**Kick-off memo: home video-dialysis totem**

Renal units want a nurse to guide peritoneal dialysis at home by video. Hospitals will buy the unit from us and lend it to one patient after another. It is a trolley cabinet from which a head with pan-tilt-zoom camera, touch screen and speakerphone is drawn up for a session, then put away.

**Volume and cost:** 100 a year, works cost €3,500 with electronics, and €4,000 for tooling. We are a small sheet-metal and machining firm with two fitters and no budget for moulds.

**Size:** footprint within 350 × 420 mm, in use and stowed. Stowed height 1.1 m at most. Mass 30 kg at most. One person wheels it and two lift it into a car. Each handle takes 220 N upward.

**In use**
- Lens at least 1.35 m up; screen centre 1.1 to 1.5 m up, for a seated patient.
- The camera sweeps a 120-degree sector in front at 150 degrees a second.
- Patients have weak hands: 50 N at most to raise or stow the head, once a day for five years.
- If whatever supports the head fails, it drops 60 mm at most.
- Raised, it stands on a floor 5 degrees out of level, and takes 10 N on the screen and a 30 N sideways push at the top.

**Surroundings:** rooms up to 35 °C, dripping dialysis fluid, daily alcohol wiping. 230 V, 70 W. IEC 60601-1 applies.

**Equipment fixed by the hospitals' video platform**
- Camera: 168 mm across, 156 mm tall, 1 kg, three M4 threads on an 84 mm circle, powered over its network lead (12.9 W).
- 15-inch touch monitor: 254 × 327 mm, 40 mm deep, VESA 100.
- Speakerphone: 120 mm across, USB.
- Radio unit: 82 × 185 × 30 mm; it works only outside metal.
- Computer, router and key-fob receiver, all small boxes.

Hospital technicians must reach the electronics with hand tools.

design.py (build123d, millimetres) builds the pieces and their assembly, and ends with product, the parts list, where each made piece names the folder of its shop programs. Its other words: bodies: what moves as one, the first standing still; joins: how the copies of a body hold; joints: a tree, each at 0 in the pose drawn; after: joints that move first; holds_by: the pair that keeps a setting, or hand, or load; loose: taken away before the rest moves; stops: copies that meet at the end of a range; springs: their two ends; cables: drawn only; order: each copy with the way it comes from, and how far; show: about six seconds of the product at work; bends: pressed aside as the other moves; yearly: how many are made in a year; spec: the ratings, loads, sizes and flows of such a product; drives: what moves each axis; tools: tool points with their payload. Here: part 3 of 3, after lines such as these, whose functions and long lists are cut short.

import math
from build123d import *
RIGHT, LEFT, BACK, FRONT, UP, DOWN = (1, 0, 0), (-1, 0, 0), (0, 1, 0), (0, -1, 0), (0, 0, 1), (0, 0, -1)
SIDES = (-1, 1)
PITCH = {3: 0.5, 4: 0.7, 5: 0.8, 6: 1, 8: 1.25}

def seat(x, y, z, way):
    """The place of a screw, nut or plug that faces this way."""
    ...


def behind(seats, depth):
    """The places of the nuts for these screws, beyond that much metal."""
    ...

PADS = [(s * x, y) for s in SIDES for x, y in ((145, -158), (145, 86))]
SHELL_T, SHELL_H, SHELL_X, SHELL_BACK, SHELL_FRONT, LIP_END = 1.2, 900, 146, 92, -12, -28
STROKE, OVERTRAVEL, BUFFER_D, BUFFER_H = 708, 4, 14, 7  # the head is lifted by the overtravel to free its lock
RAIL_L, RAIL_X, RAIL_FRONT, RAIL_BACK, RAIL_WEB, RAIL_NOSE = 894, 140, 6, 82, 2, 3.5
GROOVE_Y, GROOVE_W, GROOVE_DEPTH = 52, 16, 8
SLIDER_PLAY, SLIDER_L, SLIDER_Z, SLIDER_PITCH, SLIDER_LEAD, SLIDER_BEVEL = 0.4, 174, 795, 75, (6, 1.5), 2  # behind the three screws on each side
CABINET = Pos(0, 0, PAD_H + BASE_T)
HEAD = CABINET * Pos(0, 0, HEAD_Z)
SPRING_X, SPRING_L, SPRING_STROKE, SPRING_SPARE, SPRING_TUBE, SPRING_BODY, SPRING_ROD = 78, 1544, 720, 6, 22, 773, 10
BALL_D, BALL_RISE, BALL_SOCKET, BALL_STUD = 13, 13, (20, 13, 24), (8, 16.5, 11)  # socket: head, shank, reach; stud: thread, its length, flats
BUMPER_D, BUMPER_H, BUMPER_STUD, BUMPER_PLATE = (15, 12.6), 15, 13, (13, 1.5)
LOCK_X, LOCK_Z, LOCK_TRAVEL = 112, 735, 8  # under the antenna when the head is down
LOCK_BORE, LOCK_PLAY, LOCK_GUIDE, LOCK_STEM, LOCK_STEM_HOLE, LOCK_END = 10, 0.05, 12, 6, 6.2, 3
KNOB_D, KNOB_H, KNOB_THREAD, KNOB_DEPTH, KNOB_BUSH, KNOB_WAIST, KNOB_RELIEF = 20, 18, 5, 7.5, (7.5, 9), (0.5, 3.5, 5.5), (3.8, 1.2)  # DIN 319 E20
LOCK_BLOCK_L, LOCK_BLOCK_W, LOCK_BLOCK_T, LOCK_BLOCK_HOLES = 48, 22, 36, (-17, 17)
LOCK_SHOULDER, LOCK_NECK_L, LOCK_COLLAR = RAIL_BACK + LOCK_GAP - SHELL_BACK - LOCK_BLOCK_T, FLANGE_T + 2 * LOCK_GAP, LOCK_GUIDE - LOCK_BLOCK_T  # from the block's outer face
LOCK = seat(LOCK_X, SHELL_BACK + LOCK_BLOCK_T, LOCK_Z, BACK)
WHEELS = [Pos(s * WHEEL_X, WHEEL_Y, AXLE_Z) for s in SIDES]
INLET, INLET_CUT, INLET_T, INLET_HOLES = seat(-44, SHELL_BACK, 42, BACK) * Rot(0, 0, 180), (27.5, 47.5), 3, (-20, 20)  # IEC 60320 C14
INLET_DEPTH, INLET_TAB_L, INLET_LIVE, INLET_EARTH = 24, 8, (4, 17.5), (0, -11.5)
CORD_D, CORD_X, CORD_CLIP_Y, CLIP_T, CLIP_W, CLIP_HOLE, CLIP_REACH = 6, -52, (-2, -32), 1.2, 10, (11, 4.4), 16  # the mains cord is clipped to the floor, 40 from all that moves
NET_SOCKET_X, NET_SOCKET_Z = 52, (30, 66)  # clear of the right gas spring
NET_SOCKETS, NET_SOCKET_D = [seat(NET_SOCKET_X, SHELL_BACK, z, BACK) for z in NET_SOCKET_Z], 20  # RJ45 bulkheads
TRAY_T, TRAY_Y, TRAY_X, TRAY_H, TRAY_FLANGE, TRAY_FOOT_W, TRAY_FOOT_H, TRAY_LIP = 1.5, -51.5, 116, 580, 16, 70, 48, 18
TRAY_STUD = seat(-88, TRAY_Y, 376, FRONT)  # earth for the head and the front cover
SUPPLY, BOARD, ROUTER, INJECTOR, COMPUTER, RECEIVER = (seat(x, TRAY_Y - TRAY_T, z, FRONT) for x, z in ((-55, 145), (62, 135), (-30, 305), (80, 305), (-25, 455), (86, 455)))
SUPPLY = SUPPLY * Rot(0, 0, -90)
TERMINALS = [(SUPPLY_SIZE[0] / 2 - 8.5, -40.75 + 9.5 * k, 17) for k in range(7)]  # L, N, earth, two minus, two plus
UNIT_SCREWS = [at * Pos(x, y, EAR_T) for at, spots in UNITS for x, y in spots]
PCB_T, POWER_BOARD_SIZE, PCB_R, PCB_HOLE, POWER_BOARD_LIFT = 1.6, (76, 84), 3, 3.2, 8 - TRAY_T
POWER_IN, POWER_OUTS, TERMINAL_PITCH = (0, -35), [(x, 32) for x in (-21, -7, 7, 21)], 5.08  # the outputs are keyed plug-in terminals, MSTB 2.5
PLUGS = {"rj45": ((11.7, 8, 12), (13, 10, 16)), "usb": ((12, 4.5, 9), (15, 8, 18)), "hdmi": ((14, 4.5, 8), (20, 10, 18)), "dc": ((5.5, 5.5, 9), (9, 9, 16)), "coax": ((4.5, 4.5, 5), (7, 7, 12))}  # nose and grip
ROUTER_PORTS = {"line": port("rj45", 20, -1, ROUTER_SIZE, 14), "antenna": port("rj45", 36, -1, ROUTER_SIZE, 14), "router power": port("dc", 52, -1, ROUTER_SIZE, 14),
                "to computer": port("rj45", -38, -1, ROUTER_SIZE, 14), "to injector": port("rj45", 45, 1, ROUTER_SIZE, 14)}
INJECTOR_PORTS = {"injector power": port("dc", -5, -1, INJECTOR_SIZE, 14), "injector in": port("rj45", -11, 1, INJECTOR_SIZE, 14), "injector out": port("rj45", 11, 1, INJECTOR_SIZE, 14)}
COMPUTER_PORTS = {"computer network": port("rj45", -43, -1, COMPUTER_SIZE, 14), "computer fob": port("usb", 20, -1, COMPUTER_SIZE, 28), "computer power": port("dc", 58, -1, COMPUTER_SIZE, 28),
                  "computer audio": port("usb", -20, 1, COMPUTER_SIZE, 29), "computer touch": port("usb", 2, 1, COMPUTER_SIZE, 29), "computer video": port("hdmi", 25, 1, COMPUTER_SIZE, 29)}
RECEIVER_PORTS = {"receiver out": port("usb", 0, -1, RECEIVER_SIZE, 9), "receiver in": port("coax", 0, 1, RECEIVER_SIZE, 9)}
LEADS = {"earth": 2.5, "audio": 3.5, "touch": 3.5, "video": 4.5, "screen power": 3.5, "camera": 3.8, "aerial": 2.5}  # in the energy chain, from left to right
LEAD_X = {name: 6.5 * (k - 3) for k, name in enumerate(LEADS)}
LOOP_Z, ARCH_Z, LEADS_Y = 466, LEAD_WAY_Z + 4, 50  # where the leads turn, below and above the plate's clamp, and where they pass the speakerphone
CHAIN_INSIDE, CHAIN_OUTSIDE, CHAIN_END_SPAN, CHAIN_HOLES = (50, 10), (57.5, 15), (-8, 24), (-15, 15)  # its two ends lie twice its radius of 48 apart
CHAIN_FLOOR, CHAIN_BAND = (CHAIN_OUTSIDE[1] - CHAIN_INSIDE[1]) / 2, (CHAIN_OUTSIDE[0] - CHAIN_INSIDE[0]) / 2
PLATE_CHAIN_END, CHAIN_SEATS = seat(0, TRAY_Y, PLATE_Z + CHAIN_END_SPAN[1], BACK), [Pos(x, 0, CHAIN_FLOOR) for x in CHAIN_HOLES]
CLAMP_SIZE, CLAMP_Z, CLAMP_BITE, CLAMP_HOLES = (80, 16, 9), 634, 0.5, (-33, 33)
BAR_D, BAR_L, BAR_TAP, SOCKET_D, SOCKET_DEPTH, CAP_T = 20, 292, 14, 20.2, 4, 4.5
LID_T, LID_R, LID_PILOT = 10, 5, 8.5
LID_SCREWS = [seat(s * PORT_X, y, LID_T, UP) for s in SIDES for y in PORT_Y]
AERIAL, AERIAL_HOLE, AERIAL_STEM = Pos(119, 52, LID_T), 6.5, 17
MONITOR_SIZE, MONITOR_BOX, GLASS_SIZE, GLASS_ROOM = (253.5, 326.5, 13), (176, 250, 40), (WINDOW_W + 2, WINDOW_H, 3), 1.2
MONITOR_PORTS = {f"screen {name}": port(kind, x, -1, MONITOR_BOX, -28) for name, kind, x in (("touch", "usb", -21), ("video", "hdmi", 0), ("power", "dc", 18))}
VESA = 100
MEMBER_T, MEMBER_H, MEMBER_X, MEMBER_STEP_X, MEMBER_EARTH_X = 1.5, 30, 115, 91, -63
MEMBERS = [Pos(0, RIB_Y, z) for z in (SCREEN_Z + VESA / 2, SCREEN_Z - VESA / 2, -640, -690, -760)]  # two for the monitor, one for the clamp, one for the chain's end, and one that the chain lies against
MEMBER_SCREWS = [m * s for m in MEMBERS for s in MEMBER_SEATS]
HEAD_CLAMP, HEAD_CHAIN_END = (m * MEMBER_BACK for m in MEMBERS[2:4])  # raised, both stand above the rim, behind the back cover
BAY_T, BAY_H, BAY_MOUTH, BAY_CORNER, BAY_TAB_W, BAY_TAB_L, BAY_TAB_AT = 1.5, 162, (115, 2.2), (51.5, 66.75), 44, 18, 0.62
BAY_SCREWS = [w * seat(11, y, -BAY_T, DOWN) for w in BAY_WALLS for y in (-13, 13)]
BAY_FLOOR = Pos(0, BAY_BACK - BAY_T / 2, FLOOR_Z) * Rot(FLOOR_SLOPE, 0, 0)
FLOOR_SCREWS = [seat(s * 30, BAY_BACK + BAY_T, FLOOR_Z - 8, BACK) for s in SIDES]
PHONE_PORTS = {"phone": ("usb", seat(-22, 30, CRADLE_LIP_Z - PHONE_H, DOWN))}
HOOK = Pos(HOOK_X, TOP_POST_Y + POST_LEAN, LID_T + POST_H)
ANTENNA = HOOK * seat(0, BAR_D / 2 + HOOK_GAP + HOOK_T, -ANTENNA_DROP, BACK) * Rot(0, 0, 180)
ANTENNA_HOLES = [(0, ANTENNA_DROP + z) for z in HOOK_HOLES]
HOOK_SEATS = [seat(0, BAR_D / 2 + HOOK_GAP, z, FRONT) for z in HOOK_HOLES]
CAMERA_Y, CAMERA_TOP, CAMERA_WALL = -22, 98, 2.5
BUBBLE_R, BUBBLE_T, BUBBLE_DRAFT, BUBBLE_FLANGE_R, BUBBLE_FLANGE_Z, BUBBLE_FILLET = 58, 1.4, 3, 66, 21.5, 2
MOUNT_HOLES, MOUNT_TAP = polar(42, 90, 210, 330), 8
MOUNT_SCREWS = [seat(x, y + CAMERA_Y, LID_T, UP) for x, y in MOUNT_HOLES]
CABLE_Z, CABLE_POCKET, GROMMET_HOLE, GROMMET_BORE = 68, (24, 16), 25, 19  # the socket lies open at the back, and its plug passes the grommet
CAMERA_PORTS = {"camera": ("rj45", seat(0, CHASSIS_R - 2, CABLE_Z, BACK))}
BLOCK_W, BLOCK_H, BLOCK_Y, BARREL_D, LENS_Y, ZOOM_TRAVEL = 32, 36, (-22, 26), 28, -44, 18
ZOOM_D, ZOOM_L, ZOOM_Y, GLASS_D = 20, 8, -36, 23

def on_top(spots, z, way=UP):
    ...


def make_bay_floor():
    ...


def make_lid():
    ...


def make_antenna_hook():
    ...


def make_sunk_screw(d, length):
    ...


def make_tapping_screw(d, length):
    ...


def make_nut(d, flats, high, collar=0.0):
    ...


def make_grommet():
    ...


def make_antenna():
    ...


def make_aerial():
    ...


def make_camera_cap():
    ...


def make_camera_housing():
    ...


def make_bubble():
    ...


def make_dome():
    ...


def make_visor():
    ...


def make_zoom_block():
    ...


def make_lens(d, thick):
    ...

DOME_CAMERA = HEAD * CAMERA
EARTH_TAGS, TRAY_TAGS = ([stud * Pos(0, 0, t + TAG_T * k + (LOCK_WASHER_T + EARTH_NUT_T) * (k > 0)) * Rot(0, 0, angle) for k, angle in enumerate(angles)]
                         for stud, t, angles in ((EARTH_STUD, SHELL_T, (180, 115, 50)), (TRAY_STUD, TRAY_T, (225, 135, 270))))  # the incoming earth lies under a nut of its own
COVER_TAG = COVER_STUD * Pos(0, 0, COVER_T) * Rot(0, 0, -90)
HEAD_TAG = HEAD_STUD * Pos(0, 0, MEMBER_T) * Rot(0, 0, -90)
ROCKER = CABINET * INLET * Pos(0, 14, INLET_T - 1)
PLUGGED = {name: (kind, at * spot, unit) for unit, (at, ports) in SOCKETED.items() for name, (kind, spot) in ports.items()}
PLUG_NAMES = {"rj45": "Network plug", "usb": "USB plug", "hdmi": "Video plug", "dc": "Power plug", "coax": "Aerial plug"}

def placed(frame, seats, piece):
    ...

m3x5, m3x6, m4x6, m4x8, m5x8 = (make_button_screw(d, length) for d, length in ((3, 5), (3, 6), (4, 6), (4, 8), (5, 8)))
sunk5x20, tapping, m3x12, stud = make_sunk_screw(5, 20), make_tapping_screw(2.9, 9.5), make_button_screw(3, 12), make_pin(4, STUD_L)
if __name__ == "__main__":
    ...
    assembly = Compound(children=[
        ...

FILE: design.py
        *placed(HEAD, BAY_SCREWS, tapping),  # Liner screw
        HEAD * seat(0, BAY_CORNER[1], CABLE_Z - CAMERA_TOP, BACK) * make_grommet(),  # Grommet-1
        HEAD * BAY_FLOOR * make_bay_floor(),  # Bay floor-1
        *placed(HEAD, FLOOR_SCREWS, make_tapping_screw(2.9, 6.5)),  # Floor screw
        HEAD * make_lid(),  # Lid-1
        *placed(HEAD, LID_SCREWS, sunk5x20),  # Lid screw
        HEAD * AERIAL * make_aerial(),  # Fob aerial-1
        HEAD * behind([AERIAL], LID_T)[0] * make_nut(6, 10, 3),  # Aerial nut-1
        HEAD * HOOK * make_antenna_hook(),  # Antenna hook-1
        HEAD * ANTENNA * make_antenna(),  # Antenna-1
        *placed(HEAD * HOOK, HOOK_SEATS, m3x5),  # Hook screw
        DOME_CAMERA * make_camera_cap(),  # Camera cap-1
        *placed(HEAD, MOUNT_SCREWS, make_sunk_screw(4, 16)),  # Camera screw
        DOME_CAMERA * make_camera_housing(),  # Camera housing-1
        DOME_CAMERA * seat(0, 0, BUBBLE_FLANGE_Z, DOWN) * make_bubble(),  # Bubble-1
        DOME_CAMERA * make_dome(),  # Dome-1
        DOME_CAMERA * make_visor(),  # Visor-1
        DOME_CAMERA * make_zoom_block(),  # Zoom block-1
        DOME_CAMERA * seat(0, LENS_Y + 4, 0, FRONT) * make_lens(GLASS_D, 2.5),  # Front lens-1
        DOME_CAMERA * seat(0, ZOOM_Y + ZOOM_L, 0, FRONT) * make_lens(ZOOM_D, ZOOM_L - 1.5),  # Zoom lens-1
    ])


# The product
def spot(place):
    return [round(v, 3) for v in place.position]


def copies(name, *numbers):
    """Copies of a piece: 1 to n, or those listed."""
    return [f"{name}-{k}" for k in (range(1, numbers[0] + 1) if len(numbers) == 1 else numbers)]


def one(*names):
    return [f"{name}-1" for name in names]


def plug(name):
    kind = PLUGGED[name][0]
    return f"{PLUG_NAMES[kind]}-{[n for n, p in PLUGGED.items() if p[0] == kind].index(name) + 1}"


def tail(name, frame, out=0.0):
    """Where a plug's lead leaves it, or a point that far out."""
    kind, at, _ = PLUGGED[name]
    return tuple((frame.inverse() * at * Pos(0, 0, PLUGS[kind][1][2] + out)).position)


def point(place, x=0.0, y=0.0, z=0.0):
    return tuple((place * Pos(x, y, z)).position)


def run(body, frame, d, *corners):
    """A cable's way on one body: straight between these corners, and bent round them at over three diameters."""
    points = [(frame * Pos(*c)).position for c in corners]
    ways = [(b - a).normalized() for a, b in zip(points, points[1:])]
    through = [(points[0], ways[0])]
    for corner, a, b in zip(points[1:], ways, ways[1:]):
        reach = 3.3 * d * math.tan(math.radians(a.get_angle(b)) / 2)
        through += [(corner - a * reach, a), (corner + b * reach, b)] if reach > 0.2 else []
    through.append((points[-1], ways[-1]))
    return [[body, [round(v, 2) for v in p], [round(v, 4) for v in w]] for p, w in through]


def cable(d, finish, *parts):
    return {"d": d, "finish": finish, "through": [p for body, frame, corners in parts for p in run(body, frame, d, *corners)]}


def in_cabinet(*corners):
    return "cabinet", CABINET, corners


def in_chain(x, moving, fixed):
    """A way through the energy chain: the points where it leaves the head, and where it reaches the cabinet."""
    head_y, tray_y = (end.position.Y + CHAIN_OUTSIDE[1] / 2 for end in (HEAD_CHAIN_END, PLATE_CHAIN_END))
    head_z, tray_z = HEAD_CHAIN_END.position.Z, PLATE_CHAIN_END.position.Z
    return [(x, head_y, head_z + moving), (x, head_y, MEMBERS[-1].position.Z - MEMBER_H)], [(x, tray_y, LOOP_Z), (x, tray_y, tray_z + fixed)]


def chain_band(side):
    upper, lower = in_chain(side * (CHAIN_INSIDE[0] + CHAIN_BAND) / 2, -CHAIN_END_SPAN[1], -CHAIN_END_SPAN[1])
    return cable(CHAIN_BAND, BLACK, ("head", HEAD, upper), in_cabinet(*lower))


def loop(name, finish, above, below):
    """A lead from the head, down through its clamp, round in the energy chain, and up through the chain plate's clamp."""
    d, x = LEADS[name], LEAD_X[name]
    head_y, tray_y, clamp_z = HEAD_CLAMP.position.Y + d / 2 + 0.05, TRAY_Y + d / 2 + 0.05, HEAD_CLAMP.position.Z
    upper, lower = in_chain(x, 10, 0)
    upper = [*above, *([] if name in ("earth", "audio") else [(x, LEADS_Y, clamp_z + 50)]), (x, head_y, clamp_z + 20), (x, head_y, clamp_z - 12), *upper]
    return cable(d, finish, ("head", HEAD, upper), in_cabinet(*lower, (x, tray_y, CLAMP_Z - 12), (x, tray_y, below[0][2]), *below))


def terminal(k, below=None):
    x, y, z = TERMINALS[k]
    at = point(SUPPLY, x + 3.3, y, z + 1.3)
    return at if below is None else (at[0], at[1], below)


def outlet(xy, out=0.0):
    """The mouth of a terminal on the power board, or a point that far out."""
    return point(BOARD, xy[0], math.copysign(POWER_BOARD_SIZE[1] / 2 + out, xy[1]), POWER_BOARD_LIFT + PCB_T + 3)


def tag_end(at, out=0.0):
    return point(at, 17 + out, 0, 2.3)


def low(name, out=0.0):
    return tail(name, CABINET, out)


def high(name, out=0.0):
    return tail(name, HEAD, out)


def at_height(p, z):
    return p[0], p[1], z


def inlet_tab(x, y, out=0.0):
    return point(INLET, x, y, -INLET_DEPTH - INLET_TAB_L - out)


def by_cord(z):
    """Where an earth lead at this height turns forward, beside the mains cord and under the tray."""
    return FLOOR_LEADS_X, 4 - 2 * z, z


BLACK, BLUE, GREY, RED, BROWN, GREEN = (f"{c} plastic" for c in ("black", "blue", "grey", "red", "brown", "#8fb021"))
INPUT = [(POWER_IN[0] + s * TERMINAL_PITCH / 2, POWER_IN[1]) for s in SIDES]
CORD_Z, FLOOR_LEADS_X = CORD_D / 2 + CLIP_T, -41
EDGE_LEAD, SLACK_Y, SLACK_Z = (-111, -64), -100, 120  # the earth leads' way along the tray's left flange, and where the cover's lead hangs
CORD_START, CORD_END = inlet_tab(0, INLET_LIVE[1], 9), at_height([(a + b) / 2 for a, b in zip(terminal(0), terminal(1))], 58)

# Supply rails
#   230 V, 0.5 A: inlet with a slow 2 A fuse in each pole and a two-pole switch, the only stop, under its boot and by a sheathed two-core cord to the supply.
#   Earth: inlet to the stud on the shell, and from there to the supply and to the stud on the tray, which earths the head and the front cover; studs are masked against the powder.
#   The cover's lead is 0.5 m long and hangs in a loop, so the cover comes off and stands beside the cabinet while it is still earthed.
#   12 V, 8.5 A: supply to the power board, whose four fused outputs feed router (0.8 A, with the antenna unit, whose radios hang outside the metal), computer (2 A), monitor (1.3 A) and injector (1.5 A).
#   48 V, 0.35 A: injector (IEEE 802.3af, 15.4 W), over the camera's Ethernet lead, to the camera, which takes 12.9 W at most with all its drives running.
# Drives and sensors
#   Pan, tilt and zoom motors, their microstepping drivers, home switches and the video encoder lie inside the camera; commands and video go over its one lead.
#   Touch glass, speakerphone and fob receiver: USB to the computer.
CABLES = [
    *[cable(2.4, colour, in_cabinet(inlet_tab(s * INLET_LIVE[0], INLET_LIVE[1]), CORD_START)) for s, colour in ((1, BROWN), (-1, BLUE))],
    cable(CORD_D, BLACK, in_cabinet(CORD_START, inlet_tab(0, INLET_LIVE[1], 34), (CORD_X, 26, CORD_Z), (CORD_X, -50, CORD_Z), at_height(CORD_END, 30), CORD_END)),
    *[cable(2.4, colour, in_cabinet(CORD_END, terminal(k, 72), terminal(k))) for k, colour in enumerate((BROWN, BLUE))],
    cable(2.5, GREEN, in_cabinet(inlet_tab(*INLET_EARTH), inlet_tab(*INLET_EARTH, 23), (-8, 37, 34), tag_end(EARTH_TAGS[0], 11), tag_end(EARTH_TAGS[0]))),
    cable(2.5, GREEN, in_cabinet(tag_end(EARTH_TAGS[1]), tag_end(EARTH_TAGS[1], 12), (4, 60, 48), (-2, 22, 9), by_cord(9), (FLOOR_LEADS_X, terminal(2)[1], 9), terminal(2, 9), terminal(2))),
    cable(2.5, GREEN, in_cabinet(tag_end(EARTH_TAGS[2]), tag_end(EARTH_TAGS[2], 12), (38, 58, 44), (14, 16, 6), by_cord(6), (FLOOR_LEADS_X, -84, 6), (EDGE_LEAD[0], -84, 6), (*EDGE_LEAD, 60), (*EDGE_LEAD, 330),
                                 tag_end(TRAY_TAGS[0], 12), tag_end(TRAY_TAGS[0]))),
    cable(2.5, GREEN, in_cabinet(tag_end(TRAY_TAGS[2]), tag_end(TRAY_TAGS[2], 9), (TRAY_STUD.position.X, SLACK_Y, tag_end(TRAY_TAGS[2], 9)[2]), (TRAY_STUD.position.X, SLACK_Y, SLACK_Z),
                                 at_height(tag_end(COVER_TAG), SLACK_Z), tag_end(COVER_TAG))),
    cable(3, BLACK, in_cabinet(terminal(4), terminal(4, 62), (10, -88, 62), at_height(outlet(INPUT[1]), 62), outlet(INPUT[1]))),
    cable(3, RED, in_cabinet(terminal(5), terminal(5, 72), (10, -88, 72), at_height(outlet(INPUT[0]), 72), outlet(INPUT[0]))),
    cable(3.5, BLACK, in_cabinet(outlet(POWER_OUTS[0]), at_height(outlet(POWER_OUTS[0]), 205), low("router power", 20), low("router power"))),
    cable(3.5, BLACK, in_cabinet(outlet(POWER_OUTS[1]), outlet(POWER_OUTS[1], 60), (40, -84, 290), low("computer power", 20), low("computer power"))),
    cable(3.5, BLACK, in_cabinet(outlet(POWER_OUTS[3]), outlet(POWER_OUTS[3], 20), low("injector power", 20), low("injector power"))),
    cable(3.8, GREY, in_cabinet(low("line"), low("line", 14), (2, -67, 218), (2, -67, 30), (NET_SOCKET_X, -67, 30), low("line socket"))),
    cable(3.8, GREY, in_cabinet(low("antenna"), low("antenna", 14), (13, -67, 218), (13, -67, 40), (NET_SOCKET_X, -67, 40), (NET_SOCKET_X, -30, 40), low("antenna socket", 30), low("antenna socket"))),
    cable(3.8, BLUE, in_cabinet(low("to computer"), low("to computer", 16), (-68, -96, 240), (-68, -96, 373), low("computer network", 16), low("computer network"))),  # a patch cord of 0.25 m
    cable(3.8, BLUE, in_cabinet(low("to injector"), low("to injector", 24), low("injector in", 22), low("injector in"))),  # a patch cord of 0.15 m
    cable(3.5, BLACK, in_cabinet(low("receiver out"), low("receiver out", 13), (86, -96, 396), (86, -96, 362), low("computer fob", 25), low("computer fob"))),
    *[chain_band(s) for s in SIDES],
    loop("earth", GREEN, [tag_end(HEAD_TAG), tag_end(HEAD_TAG, 13)],
         [(-70, EDGE_LEAD[1], ARCH_Z - 8), (*EDGE_LEAD, ARCH_Z - 8), (*EDGE_LEAD, 425), tag_end(TRAY_TAGS[1], 12), tag_end(TRAY_TAGS[1])]),
    loop("audio", BLACK, [high("phone"), high("phone", 12), (-19, 65, -598)], [at_height(low("computer audio"), ARCH_Z), low("computer audio")]),
    loop("touch", BLACK, [high("screen touch"), high("screen touch", 40), (LEAD_X["touch"], LEADS_Y, -540)], [at_height(low("computer touch"), ARCH_Z), low("computer touch")]),
    loop("video", BLACK, [high("screen video"), high("screen video", 40), (LEAD_X["video"], LEADS_Y, -540)], [at_height(low("computer video"), ARCH_Z), low("computer video")]),
    loop("screen power", BLACK, [high("screen power"), high("screen power", 40), (LEAD_X["screen power"], LEADS_Y, -540)],
         [(50, -78, ARCH_Z), (50, -78, 365), (49, -61, 330), (49, -61, 262), outlet(POWER_OUTS[2], 50), outlet(POWER_OUTS[2])]),
    loop("camera", BLUE, [high("camera"), high("camera", 15), (0, 77, -290), (30, 70, -290), (30, 70, -190), (60, 62, -190), (60, 62, -480)],  # with slack to draw the camera out of its bay and unplug it
         [(61, -72, ARCH_Z), (61, -72, 410), low("injector out", 20), low("injector out")]),
    loop("aerial", BLACK, [high("aerial"), high("aerial", 400), (95, 40, -490)], [at_height(low("receiver in"), ARCH_Z - 8), low("receiver in")]),
    cable(3.8, BLACK, ("antenna", HEAD, [high("antenna lead"), high("antenna lead", 20)]), ("head", HEAD, [high("antenna lead", 150), (146, 100, -590), (167, 99, -682), (148, 100, -755)]),
          in_cabinet((146, 102, LOCK_Z - LOCK_BLOCK_L), at_height(low("antenna outside", 17), 130), low("antenna outside", 17), low("antenna outside"))),  # a coiled lead, 0.6 m at rest, drawn stretched and without its coils
]


def made(material, finish, **more):
    return {"material": material, "finish": finish, **more}


def unit(name, material, finish, grams, threads=(), **more):
    return {"bought": name, "material": material, "finish": finish, "grams": grams, **({"threads": list(threads)} if threads else {}), **more}


def tapped(seats, d, depth, male=False, pitch=None):
    return [{"male": male, "d": d, "pitch": pitch or PITCH[d], "from": spot(s), "to": spot(s * Pos(0, 0, -depth))} for s in seats]


STEEL, SHEET, BAR, EXTRUSION, ACETAL, NYLON = "stainless steel 304", "aluminium 5052-H32", "aluminium 6061-T6", "aluminium 6063-T6", "acetal (POM)", "PA12"

BRIGHT, BARE, BLACK_PAINT, WHITE = "polished stainless steel", "aluminium", "black paint", "#f1ede6 paint"
MADE = {
    "Base plate": made("mild steel S235", "#45423d paint"), "Shell": made(STEEL, BRIGHT), "Front cover": made(SHEET, "#c9cac6 paint", inside=BLACK_PAINT), "Slider": made(ACETAL, BLACK),
    "Left stop bracket": made(SHEET, BARE), "Right stop bracket": made(SHEET, BARE), "Slider shim": made(SHEET, BARE), "Lock block": made(BAR, BARE),
    "Left wheel bracket": made(STEEL, BRIGHT), "Right wheel bracket": made(STEEL, BRIGHT), "Tray": made(SHEET, BARE), "Harness clamp": made(NYLON, BLACK), "Power board": made("FR4", "green"),
    "Handle post": made(BAR, BLACK_PAINT), "Handle bar": made(BAR, BLACK_PAINT), "Handle cap": made(BAR, BARE),
    "Left rail": made(EXTRUSION, "black"), "Right rail": made(EXTRUSION, "black"),
    "Cross member": made(SHEET, BARE), "Spring anchor": made(STEEL, "stainless steel"), "Fascia": made(STEEL, BRIGHT), "Screen gasket": made("foam", "black foam"),
    "Speaker cradle": made(NYLON, BLACK), "Speaker strap": made(SHEET, BARE), "Speaker pad": made("foam", "black foam"), "Back cover": made(SHEET, BLACK_PAINT),
    "Bay liner": made(SHEET, BLACK_PAINT), "Bay floor": made(SHEET, BLACK_PAINT), "Lid": made(ACETAL, BLACK), "Antenna hook": made(STEEL, "stainless steel", flexible=True),
    "Apron": made(SHEET, BLACK_PAINT), "Stop dog": made(BAR, BARE), "Chain plate": made(SHEET, BARE),
    "Plunger pin": made("stainless steel 303", "stainless steel"), "Plunger spring": made(STEEL, "stainless steel"),
}
# Clinch nuts and the stud in stainless sheet are of the hardened kind. The plunger's knob, the bumpers, and the screws of anchors, dogs and handles get medium thread glue.
STANDARD = {
    "FOOT 20x5": ["Floor pad"], "FOOT 14x7": ["Buffer"], "CLINCH M3": ["Clinch nut M3", "Unit nut", "Chain nut", "Clamp nut"], "CLINCH M4": ["Clinch nut M4", "Plate nut"], "CLINCH M5": ["Clinch nut M5", "Anchor nut"],
    "STANDOFF M3x8": ["Tray standoff"], "STUD M4x15": ["Earth stud"], "INSERT M3x4": ["Cradle insert"],
    "ISO7380 M3x5": ["Cover screw", "Unit screw", "Fascia screw", "Apron screw", "Back screw", "Hook screw"], "ISO7380 M3x6": ["Power board screw", "Cradle screw", "Chain screw"],
    "ISO7380 M4x6": ["Cover foot screw", "Bracket screw", "Tray screw", "Plate screw", "Member screw"], "ISO7380 M4x8": ["Clip screw", "Monitor screw"], "ISO7380 M4x10": ["Dog screw"],
    "ISO7380 M3x12": ["Clamp screw"], "ISO7380 M4x40": ["Lock screw"], "ISO7380 M5x8": ["Wheel bracket screw", "Heel screw", "Anchor screw"], "ISO7380 M5x12": ["Slider screw"],
    "ISO10642 M3x8": ["Inlet screw"], "ISO10642 M4x16": ["Foot post screw", "Camera screw"], "ISO10642 M4x20": ["Top post screw"], "ISO10642 M5x10": ["Base screw"], "ISO10642 M5x20": ["Handle screw", "Lid screw"],
    "TAPPING 2.9x6.5": ["Floor screw"], "TAPPING 2.9x9.5": ["Strap screw", "Liner screw"],
    "ISO7089 M4": ["Clip washer"], "ISO4032 M4": ["Earth nut"], "ISO4035 M6": ["Aerial nut"], "ISO7040 M6": ["Axle nut"], "ISO7040 M8": ["Ball stud nut"],
}
SPRING, BUMPER = f"gas spring {SPRING_ROD}/{SPRING_TUBE}, stroke {SPRING_STROKE}, length {SPRING_L}, 45 N, ball sockets", "polyurethane bumper with stud 15 x 15, M4 x 13, 90 Shore A"
KNOB, WHEEL = "ball knob with brass insert DIN 319 E20, M5, black", "solid wheel 60 x 22, bore 8, plain bearing, rubber, 30 kg"
MAINS, PSU, SCREEN = "IEC appliance inlet with switch and a fuse in each pole, C14, 10 A, screwed", "enclosed medical power supply 12 V 100 W, 8.5 A, 129 x 97 x 30", "open-frame 15 inch touch monitor 12 V 15 W, VESA 100"
PHONE, PTZ = "USB speakerphone 120 mm, 5 V 2.5 W", "PTZ dome network camera 1080p, 10x zoom, with its pan, tilt and zoom stepper motors, PoE 48 V 12.9 W"
UNITS_BOUGHT = {
    "Earth washer": unit("spring lock washer M4, DIN 127 B, 4.1 x 7.6 x 0.9", "zinc steel", "zinc steel", 0.2),
    "Rail glide": unit("push-in nylon glide, head 12 x 4, hole 5, panel 2", "PA6", "white plastic", 0.5),
    "Gas spring tube": unit(SPRING, "mild steel S235", BLACK_PAINT, 515), "Gas spring rod": unit(SPRING, "steel C35", "chrome", 500),
    "Ball stud": unit(SPRING, "zinc steel", "zinc steel", 20.5, tapped([Location()], *BALL_STUD[:2], True)),
    "Bumper": unit(BUMPER, "rubber", "black rubber", 2.4), "Bumper stud": unit(BUMPER, "zinc steel", "zinc steel", 2.6, tapped([seat(0, 0, 0, DOWN)], 4, BUMPER_STUD, True)),
    "Chain end": unit("end bracket of an energy chain, 50 x 10 inside, radius 48, 35 snap-open links of 20, with half the chain's mass", "PA6-GF30", BLACK, 94),
    "Plunger knob": unit(KNOB, "phenolic plastic", "polished black plastic", 5.2), "Knob insert": unit(KNOB, "brass", "brass", 1.8, tapped([seat(0, 0, 0, DOWN)], KNOB_THREAD, KNOB_DEPTH)),
    "Wheel centre": unit(WHEEL, "PA6", "white plastic", 21), "Wheel tread": unit(WHEEL, "rubber", "black rubber", 28),
    "Wheel axle": unit("stainless shoulder screw with socket head, shoulder 8 x 25, M6", "stainless steel 304", "stainless steel", 17, tapped([Pos(0, 0, -2.6)], 6, 8.4, True)),
    "Mains inlet": unit(MAINS, "PA6", BLACK, 28), "Mains rocker": unit(MAINS, "PC", RED, 1.5),
    "Inlet boot": unit("insulating boot 31 x 51 x 42", "TPE", "black rubber", 17), "Cord clip": unit("nylon P-clip 6 mm, 10 wide, M4, black", "PA6", BLACK, 0.65, flexible=True),
    "Network socket": unit("RJ45 bulkhead coupler M20", "PA6", BLACK, 14, tapped([Pos(0, 0, -1)], NET_SOCKET_D, 14, True, 1.5)),
    "Socket nut": unit("lock nut M20 x 1.5, nylon", "PA6", BLACK, 1, tapped([Pos(0, 0, 4)], NET_SOCKET_D, 4, pitch=1.5)),
    "Earth tag": unit("crimp ring terminal M4, 0.5-1.5 mm2", "copper", "tinned copper", 0.7),
    "Power supply": unit(PSU, "aluminium", BARE, 340), "Terminal cover": unit(PSU, "PC", "clear", 2),
    "Router": unit("wired router with one PoE port, 12 V 9 W", "aluminium", "#31486b paint", 260),
    "Injector": unit("PoE injector 12 V to 48 V, IEEE 802.3af, 15.4 W", "aluminium", "dark grey paint", 90),
    "Computer": unit("fanless computer 12 V 24 W", "aluminium", BLACK_PAINT, 750),
    "Fob receiver": unit("433 MHz key-fob receiver with USB, 5 V 0.2 W", "ABS", GREY, 25),
    "Network plug": unit("RJ45 plug with boot", "PC", GREY, 2), "USB plug": unit("USB-A plug", "PVC", BLACK, 4), "Video plug": unit("HDMI plug", "PVC", BLACK, 6),
    "Power plug": unit("DC plug 5.5 x 2.5, 5 A", "PVC", BLACK, 3), "Aerial plug": unit("SMB coaxial plug", "brass", "gold", 3),
    "Monitor": unit(SCREEN, "steel", BLACK_PAINT, 1500, tapped(on_top([(a * VESA / 2, b * VESA / 2) for a in SIDES for b in SIDES], -MONITOR_BOX[2], DOWN), 4, 8)), "Touch glass": unit(SCREEN, "glass", "#8da3cc plastic", 350),
    "Speakerphone": unit(PHONE, "ABS", BLACK, 180), "Speaker grille": unit(PHONE, "steel", "#2e2c2a paint", 15),
    "Grommet": unit("rubber grommet for a 25 mm hole, 25 x 19, 1.5 mm panel", "rubber", "black rubber", 1.8),
    "Fob aerial": unit("433 MHz stub aerial, M6 bulkhead with SMB socket", "brass", "#4a3f36 plastic", 5, tapped([Pos(0, 0, -6)], 6, 11, True)),
    "Antenna": unit("antenna unit with 3G/4G modem and Wi-Fi access point, PoE 6 W", "ASA", "#ddd6ca plastic", 260, tapped(on_top(ANTENNA_HOLES, 0, DOWN), 3, 6)),
    "Camera cap": unit(PTZ, "aluminium A380", WHITE, 460, tapped(on_top(MOUNT_HOLES, CAMERA_TOP), 4, MOUNT_TAP)), "Camera housing": unit(PTZ, "PC-ABS", WHITE, 110), "Bubble": unit(PTZ, "PC", "clear", 50),
    "Dome": unit(PTZ, "PC-ABS", BLACK, 250), "Visor": unit(PTZ, "PC-ABS", BLACK, 20), "Zoom block": unit(PTZ, "PC", BLACK, 100), "Front lens": unit(PTZ, "glass", "clear", 4), "Zoom lens": unit(PTZ, "glass", "#1b2440 plastic", 6),
}


def put(names, way=None, travel=30):
    names = [names] if isinstance(names, str) else names
    return {"put": names, **({"from": [round(v, 4) for v in way], "travel": travel} if way else {})}


def pair(names, travel=30):
    """The first half of these copies from the left, the second half from the right."""
    half = len(names) // 2
    return [put(names[:half], LEFT, travel), put(names[half:], RIGHT, travel)]


def group(name, *steps):
    return {"group": name, "steps": list(steps)}


def plug_in(*names):
    return [put(plug(name), tuple(Plane(PLUGGED[name][1]).z_dir), 13) for name in names]


def locked(k, way):
    return [put(f"Earth washer-{k}", way, 20), put(f"Earth nut-{k}", way, 20)]


def handle(name, k):
    ends = (2 * k - 1, 2 * k) if k == 1 else (2 * k, 2 * k - 1)
    return group(name, put(f"Handle bar-{k}"), *[step for piece in ("Handle post", "Handle cap", "Handle screw") for step in pair(copies(piece, *ends))])


def stop_bracket(name, k):
    return group(name.lower(), put(one(name)), put([*copies("Clinch nut M4", 1 + 2 * k, 2 + 2 * k, 6 + k), f"Plate nut-{k}"], BACK, 10))


def stop_dog(k):
    return group(f"stop dog {k}", put(f"Stop dog-{k}"), put([f"Bumper-{k}", f"Bumper stud-{k}"], UP, 20))


def gas_spring(k, way):
    ends = (2 * k - 1, 2 * k)
    return group(
        f"gas spring {k}", put([f"Gas spring tube-{k}", f"Gas spring rod-{k}", *copies("Ball stud", *ends)]),
        group(f"upper anchor {k}", put(f"Spring anchor-{2 * k}"), put(copies("Anchor nut", *ends), FRONT, 10)),
        put(f"@upper anchor {k}", way), put(f"Spring anchor-{2 * k - 1}", way), put(copies("Ball stud nut", *ends), way, 20))


TILT_LINK = one("Zoom block", "Front lens", "Visor")
SPRING_FOOT = copies("Gas spring rod", 2) + copies("Ball stud", 1, 3) + copies("Spring anchor", 1, 3) + copies("Ball stud nut", 1, 3)
TOP = group(
    "top", put("Lid-1"), handle("top handle", 1), put("@top handle", UP), put(copies("Top post screw", 4), DOWN), put("Fob aerial-1", UP), put("Aerial nut-1", DOWN),
    group("bay", put("Bay liner-1"), put("Grommet-1", BACK, 10), put("Bay floor-1", FRONT, 70), put(copies("Floor screw", 2), BACK)), put("@bay", DOWN), put(copies("Liner screw", 4), DOWN),
    put([*one("Camera cap", "Camera housing", "Bubble", "Dome", "Zoom lens"), *TILT_LINK], FRONT, 180), put(copies("Camera screw", 3), UP))
FRONT_GROUP = group(
    "front", put("Fascia-1"), put("Screen gasket-1", BACK),
    group("speaker", put("Speaker cradle-1"), put(copies("Cradle insert", 4), FRONT, 20), put(one("Speakerphone", "Speaker grille"), BACK, 50), put("Speaker pad-1", BACK), put("Speaker strap-1", BACK), put(copies("Strap screw", 2), BACK)),
    put("@speaker", BACK, 40), put(copies("Cradle screw", 4), FRONT))
HEAD_GROUP = group(
    "head", put("Cross member-3"), put([*copies("Clamp nut", 3, 4), "Earth stud-4"], FRONT, 20),
    put(one("Left rail", "Right rail"), BACK), *pair(copies("Rail glide", 2), 10), group("chain member", put("Cross member-4"), put(copies("Chain nut", 3, 4), FRONT, 10)), put("@chain member", FRONT, 50),
    put(copies("Cross member", 1, 2, 5), FRONT, 50), put(copies("Member screw", len(MEMBER_SCREWS)), FRONT), put(one("Monitor", "Touch glass"), FRONT, 50), put(copies("Monitor screw", 4), BACK),
    TOP, put("@top", UP, 180), put(copies("Lid screw", 4), UP), FRONT_GROUP, put("@front", FRONT, 160), *pair(copies("Fascia screw", 6)),
    put("Apron-1", FRONT), *pair(copies("Apron screw", 4)), gas_spring(1, LEFT), gas_spring(2, RIGHT),
    put("@gas spring 1", DOWN, RAIL_L), put("@gas spring 2", DOWN, RAIL_L), put(copies("Anchor screw", 5, 6, 7, 8), BACK))
LOCK_PIN = one("Plunger pin", "Plunger knob", "Knob insert")
LOCK_GROUP = group("lock", put("Lock block-1"), put("Plunger spring-1", FRONT, 40), put("Plunger pin-1", FRONT, 50), put(LOCK_PIN[1:], BACK, 15))
# On the bench: the chain is screwed to its plate, the seven leads are laid into it and through the window, and then their clamp is closed
HARNESS = group(
    "harness", put("Chain plate-1"), put(copies("Chain nut", 2) + copies("Clamp nut", 2), FRONT, 10), put("Chain end-1", BACK), put(copies("Chain screw", 2), BACK),
    put("Harness clamp-1", BACK), put(copies("Clamp screw", 2), BACK))
# With the head raised in the cabinet: the chain's free end goes under the apron and up behind it with the leads, which are plugged in and then clamped, all from the open back
HEAD_WIRING = [
    {"put": ["Chain end-2"], "path": [[0, 5, 0], [0, 0, -145], [0, -250, 0]]}, put(copies("Chain screw", 3, 4), BACK), *plug_in(*MONITOR_PORTS, *CAMERA_PORTS, *PHONE_PORTS),
    {"put": [plug("aerial")], "path": [[0, 0, -10], [-36, 0, 0], [0, 100, 0]]},  # in from the back, over the right gas spring
    put("Earth tag-8", BACK, 20), *locked(6, BACK), put("Harness clamp-2", BACK), put(copies("Clamp screw", 3, 4), BACK), put("Back cover-1", BACK, 50), put(copies("Back screw", 8), BACK)]
TRAY_BREAK = ["computer audio", "computer touch", "computer video", "injector out", "receiver in", "line", "antenna"]  # plugged from the front once the tray is in, like the monitor's plug on the power board
TRAY = group(
    "tray", put("Tray-1"), put(["Clinch nut M4-9", *copies("Tray standoff", 4), *copies("Unit nut", len(UNIT_SCREWS))], BACK, 10), put("Earth stud-3", BACK, 20),
    put(one("Power supply", "Terminal cover"), FRONT), put(one("Router", "Injector", "Computer", "Fob receiver", "Power board"), FRONT), put(copies("Unit screw", len(UNIT_SCREWS)), FRONT), put(copies("Power board screw", 4), FRONT),
    *plug_in(*[name for name in (*ROUTER_PORTS, *INJECTOR_PORTS, *COMPUTER_PORTS, *RECEIVER_PORTS) if name not in TRAY_BREAK]))
OVER_HANDLE = [[0, -30, 0], [0, 0, 60], [0, -130, 0]]
ORDER = [
    put("Base plate-1"), put(copies("Floor pad", len(PADS)), DOWN, 10), handle("foot handle", 2), put("@foot handle", UP), put(copies("Foot post screw", 4), DOWN),
    group("shell", put("Shell-1"), put(copies("Clinch nut M5", 6), UP, 10), put(copies("Clinch nut M5", *range(7, 13)) + copies("Clinch nut M4", 2) + copies("Clinch nut M3", 7, 8), FRONT, 10),
          put(copies("Clinch nut M3", 3), RIGHT, 10), put(copies("Clinch nut M3", 4, 5, 6), LEFT, 10), put("Earth stud-1", BACK, 20)),
    put("@shell", UP), put(copies("Base screw", 6), DOWN), put(copies("Buffer", 2), UP, 20), put(copies("Slider shim", 2), UP, 200), put(copies("Slider", 2), UP, 200), *pair(copies("Slider screw", 6)),
    put(one("Left wheel bracket", "Right wheel bracket"), BACK), put(copies("Heel screw", 2), UP), put(copies("Wheel bracket screw", 6), BACK),
    *[put([f"Wheel centre-{k}", f"Wheel tread-{k}"], BACK, 60) for k in (1, 2)], *pair(copies("Wheel axle", 2, 1), 45), *pair(copies("Axle nut", 2), 15),
    put(one("Mains inlet", "Mains rocker"), BACK, 40), put(copies("Inlet screw", 2), BACK), put("Inlet boot-1", FRONT, 35), put(copies("Cord clip", 2), UP), put(copies("Clip washer", 2), UP), put(copies("Clip screw", 2), UP),
    put(copies("Network socket", 2), BACK), put(copies("Socket nut", 2), FRONT),
    put("Earth tag-1", FRONT, 20), *locked(1, FRONT), *[put(name, FRONT, 20) for name in copies("Earth tag", 2, 3)], *locked(2, FRONT), *plug_in("line socket", "antenna socket"),
    stop_bracket("Left stop bracket", 1), stop_bracket("Right stop bracket", 2),
    {"put": ["@left stop bracket"], "path": [[40, 0, 0], [0, -60, 0]]}, {"put": ["@right stop bracket"], "path": [[-40, 0, 0], [0, -60, 0]]}, put(copies("Bracket screw", 4), FRONT),
    LOCK_GROUP, put("@lock", BACK, 35), put(copies("Lock screw", 2), BACK, 50),
    HEAD_GROUP, {**put("@head", UP, SHELL_H + 10), "aside": {name: [0, LOCK_TRAVEL, 0] for name in LOCK_PIN}},  # it lands on its springs' feet, and the lock holds it for the steps that follow
    {"put": copies("Anchor screw", 4), "path": [[0, 0, 80], [0, -250, 0]]}, stop_dog(1), stop_dog(2), put("@stop dog 1", FRONT, 80), put("@stop dog 2", FRONT, 80), put(copies("Dog screw", 4), FRONT, 70),
    HARNESS, put("@harness", FRONT, 150), put(copies("Plate screw", 2), FRONT), *HEAD_WIRING,
    TRAY, {"put": ["@tray"], "path": OVER_HANDLE}, put(copies("Tray screw", 2), FRONT), put(copies("Tray screw", 3, 4), UP), *plug_in(*TRAY_BREAK), put("Earth tag-4", FRONT, 20), *locked(3, FRONT), put("Earth tag-5", FRONT, 20),
    group("cover", put("Front cover-1"), put("Earth stud-2", LEFT, 20), put("Earth tag-7", RIGHT, 20), *locked(5, RIGHT)), put("Earth tag-6", FRONT, 20), *locked(4, FRONT),  # the cover stands beside the cabinet, on its lead
    {"put": ["@cover"], "path": OVER_HANDLE}, *pair(copies("Cover screw", 6)), put("Cover foot screw-1", FRONT),
    group("antenna", put("Antenna-1"), put("Antenna hook-1", FRONT), put(copies("Hook screw", 2), FRONT)), {"put": ["@antenna"], "path": [[0, 0, 14], [0, 50, 0]]}, *plug_in("antenna lead", "antenna outside"),
]


def members(steps):
    """Every copy that these steps put."""
    return [name for step in steps for name in (members(step["steps"]) if "group" in step else step["put"]) if name[0] != "@"]


MOVING = {
    "zoom": one("Zoom lens"), "tilt": TILT_LINK, "pan": one("Dome"),
    "head": [name for name in members([HEAD_GROUP, stop_dog(1), stop_dog(2), *HEAD_WIRING]) if name not in SPRING_FOOT] + copies("Dog screw", 4),
    "antenna": one("Antenna", "Antenna hook") + copies("Hook screw", 2) + [plug("antenna lead")],
    "lock pin": LOCK_PIN, "rocker": one("Mains rocker"),
    **{f"{side} wheel": [f"Wheel centre-{k}", f"Wheel tread-{k}"] for k, side in ((1, "left"), (2, "right"))},
}
BODY_OF = {name: body for body, names in reversed(MOVING.items()) for name in names}


def joined(how, host, names):
    return [[name, host, how] for name in names]


def hinge(name, on, moves, at, axis, **more):
    return {"name": name, "type": "hinge", "on": on, "moves": moves, "at": spot(at), "axis": axis, **more}


product = {
    "name": "Video-dialysis totem",
    "yearly": 100,
    "pieces": {**{name: {"folder": name.lower().replace(" ", "_"), **entry} for name, entry in MADE.items()}, **{name: {"bought": size, **({"finish": "stainless steel"} if size.startswith("ISO") else {})} for size, names in STANDARD.items() for name in names}, **UNITS_BOUGHT},
    "bodies": {"cabinet": ["Base plate-1"], **{body: [name for name in names if BODY_OF[name] == body] for body, names in MOVING.items()}},
    "joins": [
        *joined("glue", "Base plate-1", copies("Floor pad", len(PADS))), *joined("glue", "Shell-1", copies("Buffer", 2)),
        # Clinched: the sheet flows into a groove of the nut, stud or standoff, which is drawn size on size
        *joined("press", "Shell-1", copies("Clinch nut M5", 12) + copies("Clinch nut M4", 2) + copies("Clinch nut M3", 8) + one("Earth stud")), ["Earth stud-2", "Front cover-1", "press"],
        *joined("press", "Left stop bracket-1", [*copies("Clinch nut M4", 3, 4, 7), "Plate nut-1"]), *joined("press", "Right stop bracket-1", [*copies("Clinch nut M4", 5, 6, 8), "Plate nut-2"]),
        *joined("press", "Tray-1", ["Clinch nut M4-9", *copies("Tray standoff", 4), *copies("Unit nut", len(UNIT_SCREWS)), "Earth stud-3"]),
        *joined("press", "Chain plate-1", copies("Chain nut", 2) + copies("Clamp nut", 2)), *joined("press", "Cross member-3", [*copies("Clamp nut", 3, 4), "Earth stud-4"]),
        *joined("press", "Cross member-4", copies("Chain nut", 3, 4)), *joined("press", "Spring anchor-2", copies("Anchor nut", 2)), *joined("press", "Spring anchor-4", copies("Anchor nut", 3, 4)),
        *joined("press", "Speaker cradle-1", copies("Cradle insert", 4)),  # knurled inserts, melted in
        *[[plug(name), host, "press"] for name, (_, _, host) in PLUGGED.items()],  # held by the sockets' springs and the RJ45 latches
        ["Inlet boot-1", "Mains inlet-1", "press"],
        ["Screen gasket-1", "Fascia-1", "glue"], ["Speaker pad-1", "Speaker strap-1", "glue"], ["Grommet-1", "Bay liner-1", "snap"], ["Rail glide-1", "Left rail-1", "snap"], ["Rail glide-2", "Right rail-1", "snap"],
    ],
    "joints": [
        {"name": "lock", "type": "slide", "on": "cabinet", "moves": "lock pin", "at": spot(CABINET * LOCK), "axis": BACK, "range": [0, LOCK_TRAVEL], "after": {"lift": OVERTRAVEL}},
        {"name": "lift", "type": "slide", "on": "cabinet", "moves": "head", "at": spot(CABINET * Pos(0, GROOVE_Y, SLIDER_Z)), "axis": UP, "range": [-STROKE, OVERTRAVEL], "after": {"lock": LOCK_TRAVEL}, "holds_by": ["Plunger pin-1", "Right rail-1"]},
        hinge("pan", "head", "pan", DOME_CAMERA, UP),
        hinge("tilt", "pan", "tilt", DOME_CAMERA, RIGHT, range=[0, 90]),
        {"name": "zoom", "type": "slide", "on": "tilt", "moves": "zoom", "at": spot(DOME_CAMERA * Pos(0, ZOOM_Y)), "axis": BACK, "range": [0, ZOOM_TRAVEL]},
        {"name": "unhook", "type": "slide", "on": "head", "moves": "antenna", "at": spot(HEAD * HOOK), "axis": UP, "range": [0, BAR_D], "loose": True, "holds_by": ["Antenna hook-1", "Handle bar-1"]},
        *[hinge(f"{side} wheel", "cabinet", f"{side} wheel", CABINET * at, RIGHT) for side, at in zip(("left", "right"), WHEELS)],
        hinge("mains switch", "cabinet", "rocker", ROCKER, UP, range=[0, 18], holds_by=["Mains rocker-1", "Mains inlet-1"]),
    ],
    "stops": [{"joint": "lift", "at": OVERTRAVEL, "between": ["Bumper-1", "Left stop bracket-1"]}, {"joint": "lift", "at": -STROKE, "between": ["Left rail-1", "Buffer-1"]},
              {"joint": "lock", "at": 0, "between": ["Plunger knob-1", "Lock block-1"]}, {"joint": "lock", "at": LOCK_TRAVEL, "between": ["Plunger pin-1", "Lock block-1"]}],
    "springs": [{"copy": "Plunger spring-1", "from": ["lock pin", spot(CABINET * LOCK * Pos(0, 0, LOCK_COLLAR))], "to": ["cabinet", spot(CABINET * LOCK * Pos(0, 0, -LOCK_END))]}],
    "bends": [["Antenna hook-1", "Handle bar-1"]],
    "drives": [{"joint": "pan", "by": ["Camera cap-1", "Dome-1"], "rated": 0.12, "peak": 0.22, "speed": 150},
               {"joint": "tilt", "by": ["Dome-1", "Zoom block-1"], "rated": 0.03, "peak": 0.06, "speed": 150},
               {"joint": "zoom", "by": ["Zoom block-1", "Zoom lens-1"], "rated": 0.5, "peak": 1, "speed": 6}],
    "tools": [{"on": "Zoom block-1", "at": spot(DOME_CAMERA * Pos(0, LENS_Y)), "payload_kg": 0}],
    "cables": CABLES,
    "order": ORDER,
    "show": [{"move": {"pan": -50, "tilt": 20}, "seconds": 0.7}, {"move": {"pan": 40, "tilt": 60, "zoom": ZOOM_TRAVEL}, "seconds": 1.3}, {"move": {"pan": 0, "tilt": 0, "zoom": 0}, "seconds": 0.7},
             {"move": {"lift": OVERTRAVEL}, "seconds": 0.1}, {"move": {"lock": LOCK_TRAVEL}, "seconds": 0.2}, {"move": {"lift": -STROKE}, "seconds": 1.5},
             {"move": {"lift": OVERTRAVEL}, "seconds": 1.5}, {"move": {"lock": 0}, "seconds": 0.2}, {"move": {"lift": 0}, "seconds": 0.1}],
    "spec": {"grams": 22000, "size": [316, None, 1683], "volts": 230, "watts": 70,
             "loads": [{"on": "Handle bar-1", "newtons": 220, "way": UP}, {"on": "Handle bar-2", "newtons": 220, "way": UP}, {"on": "Touch glass-1", "newtons": 10, "way": BACK}]},
}
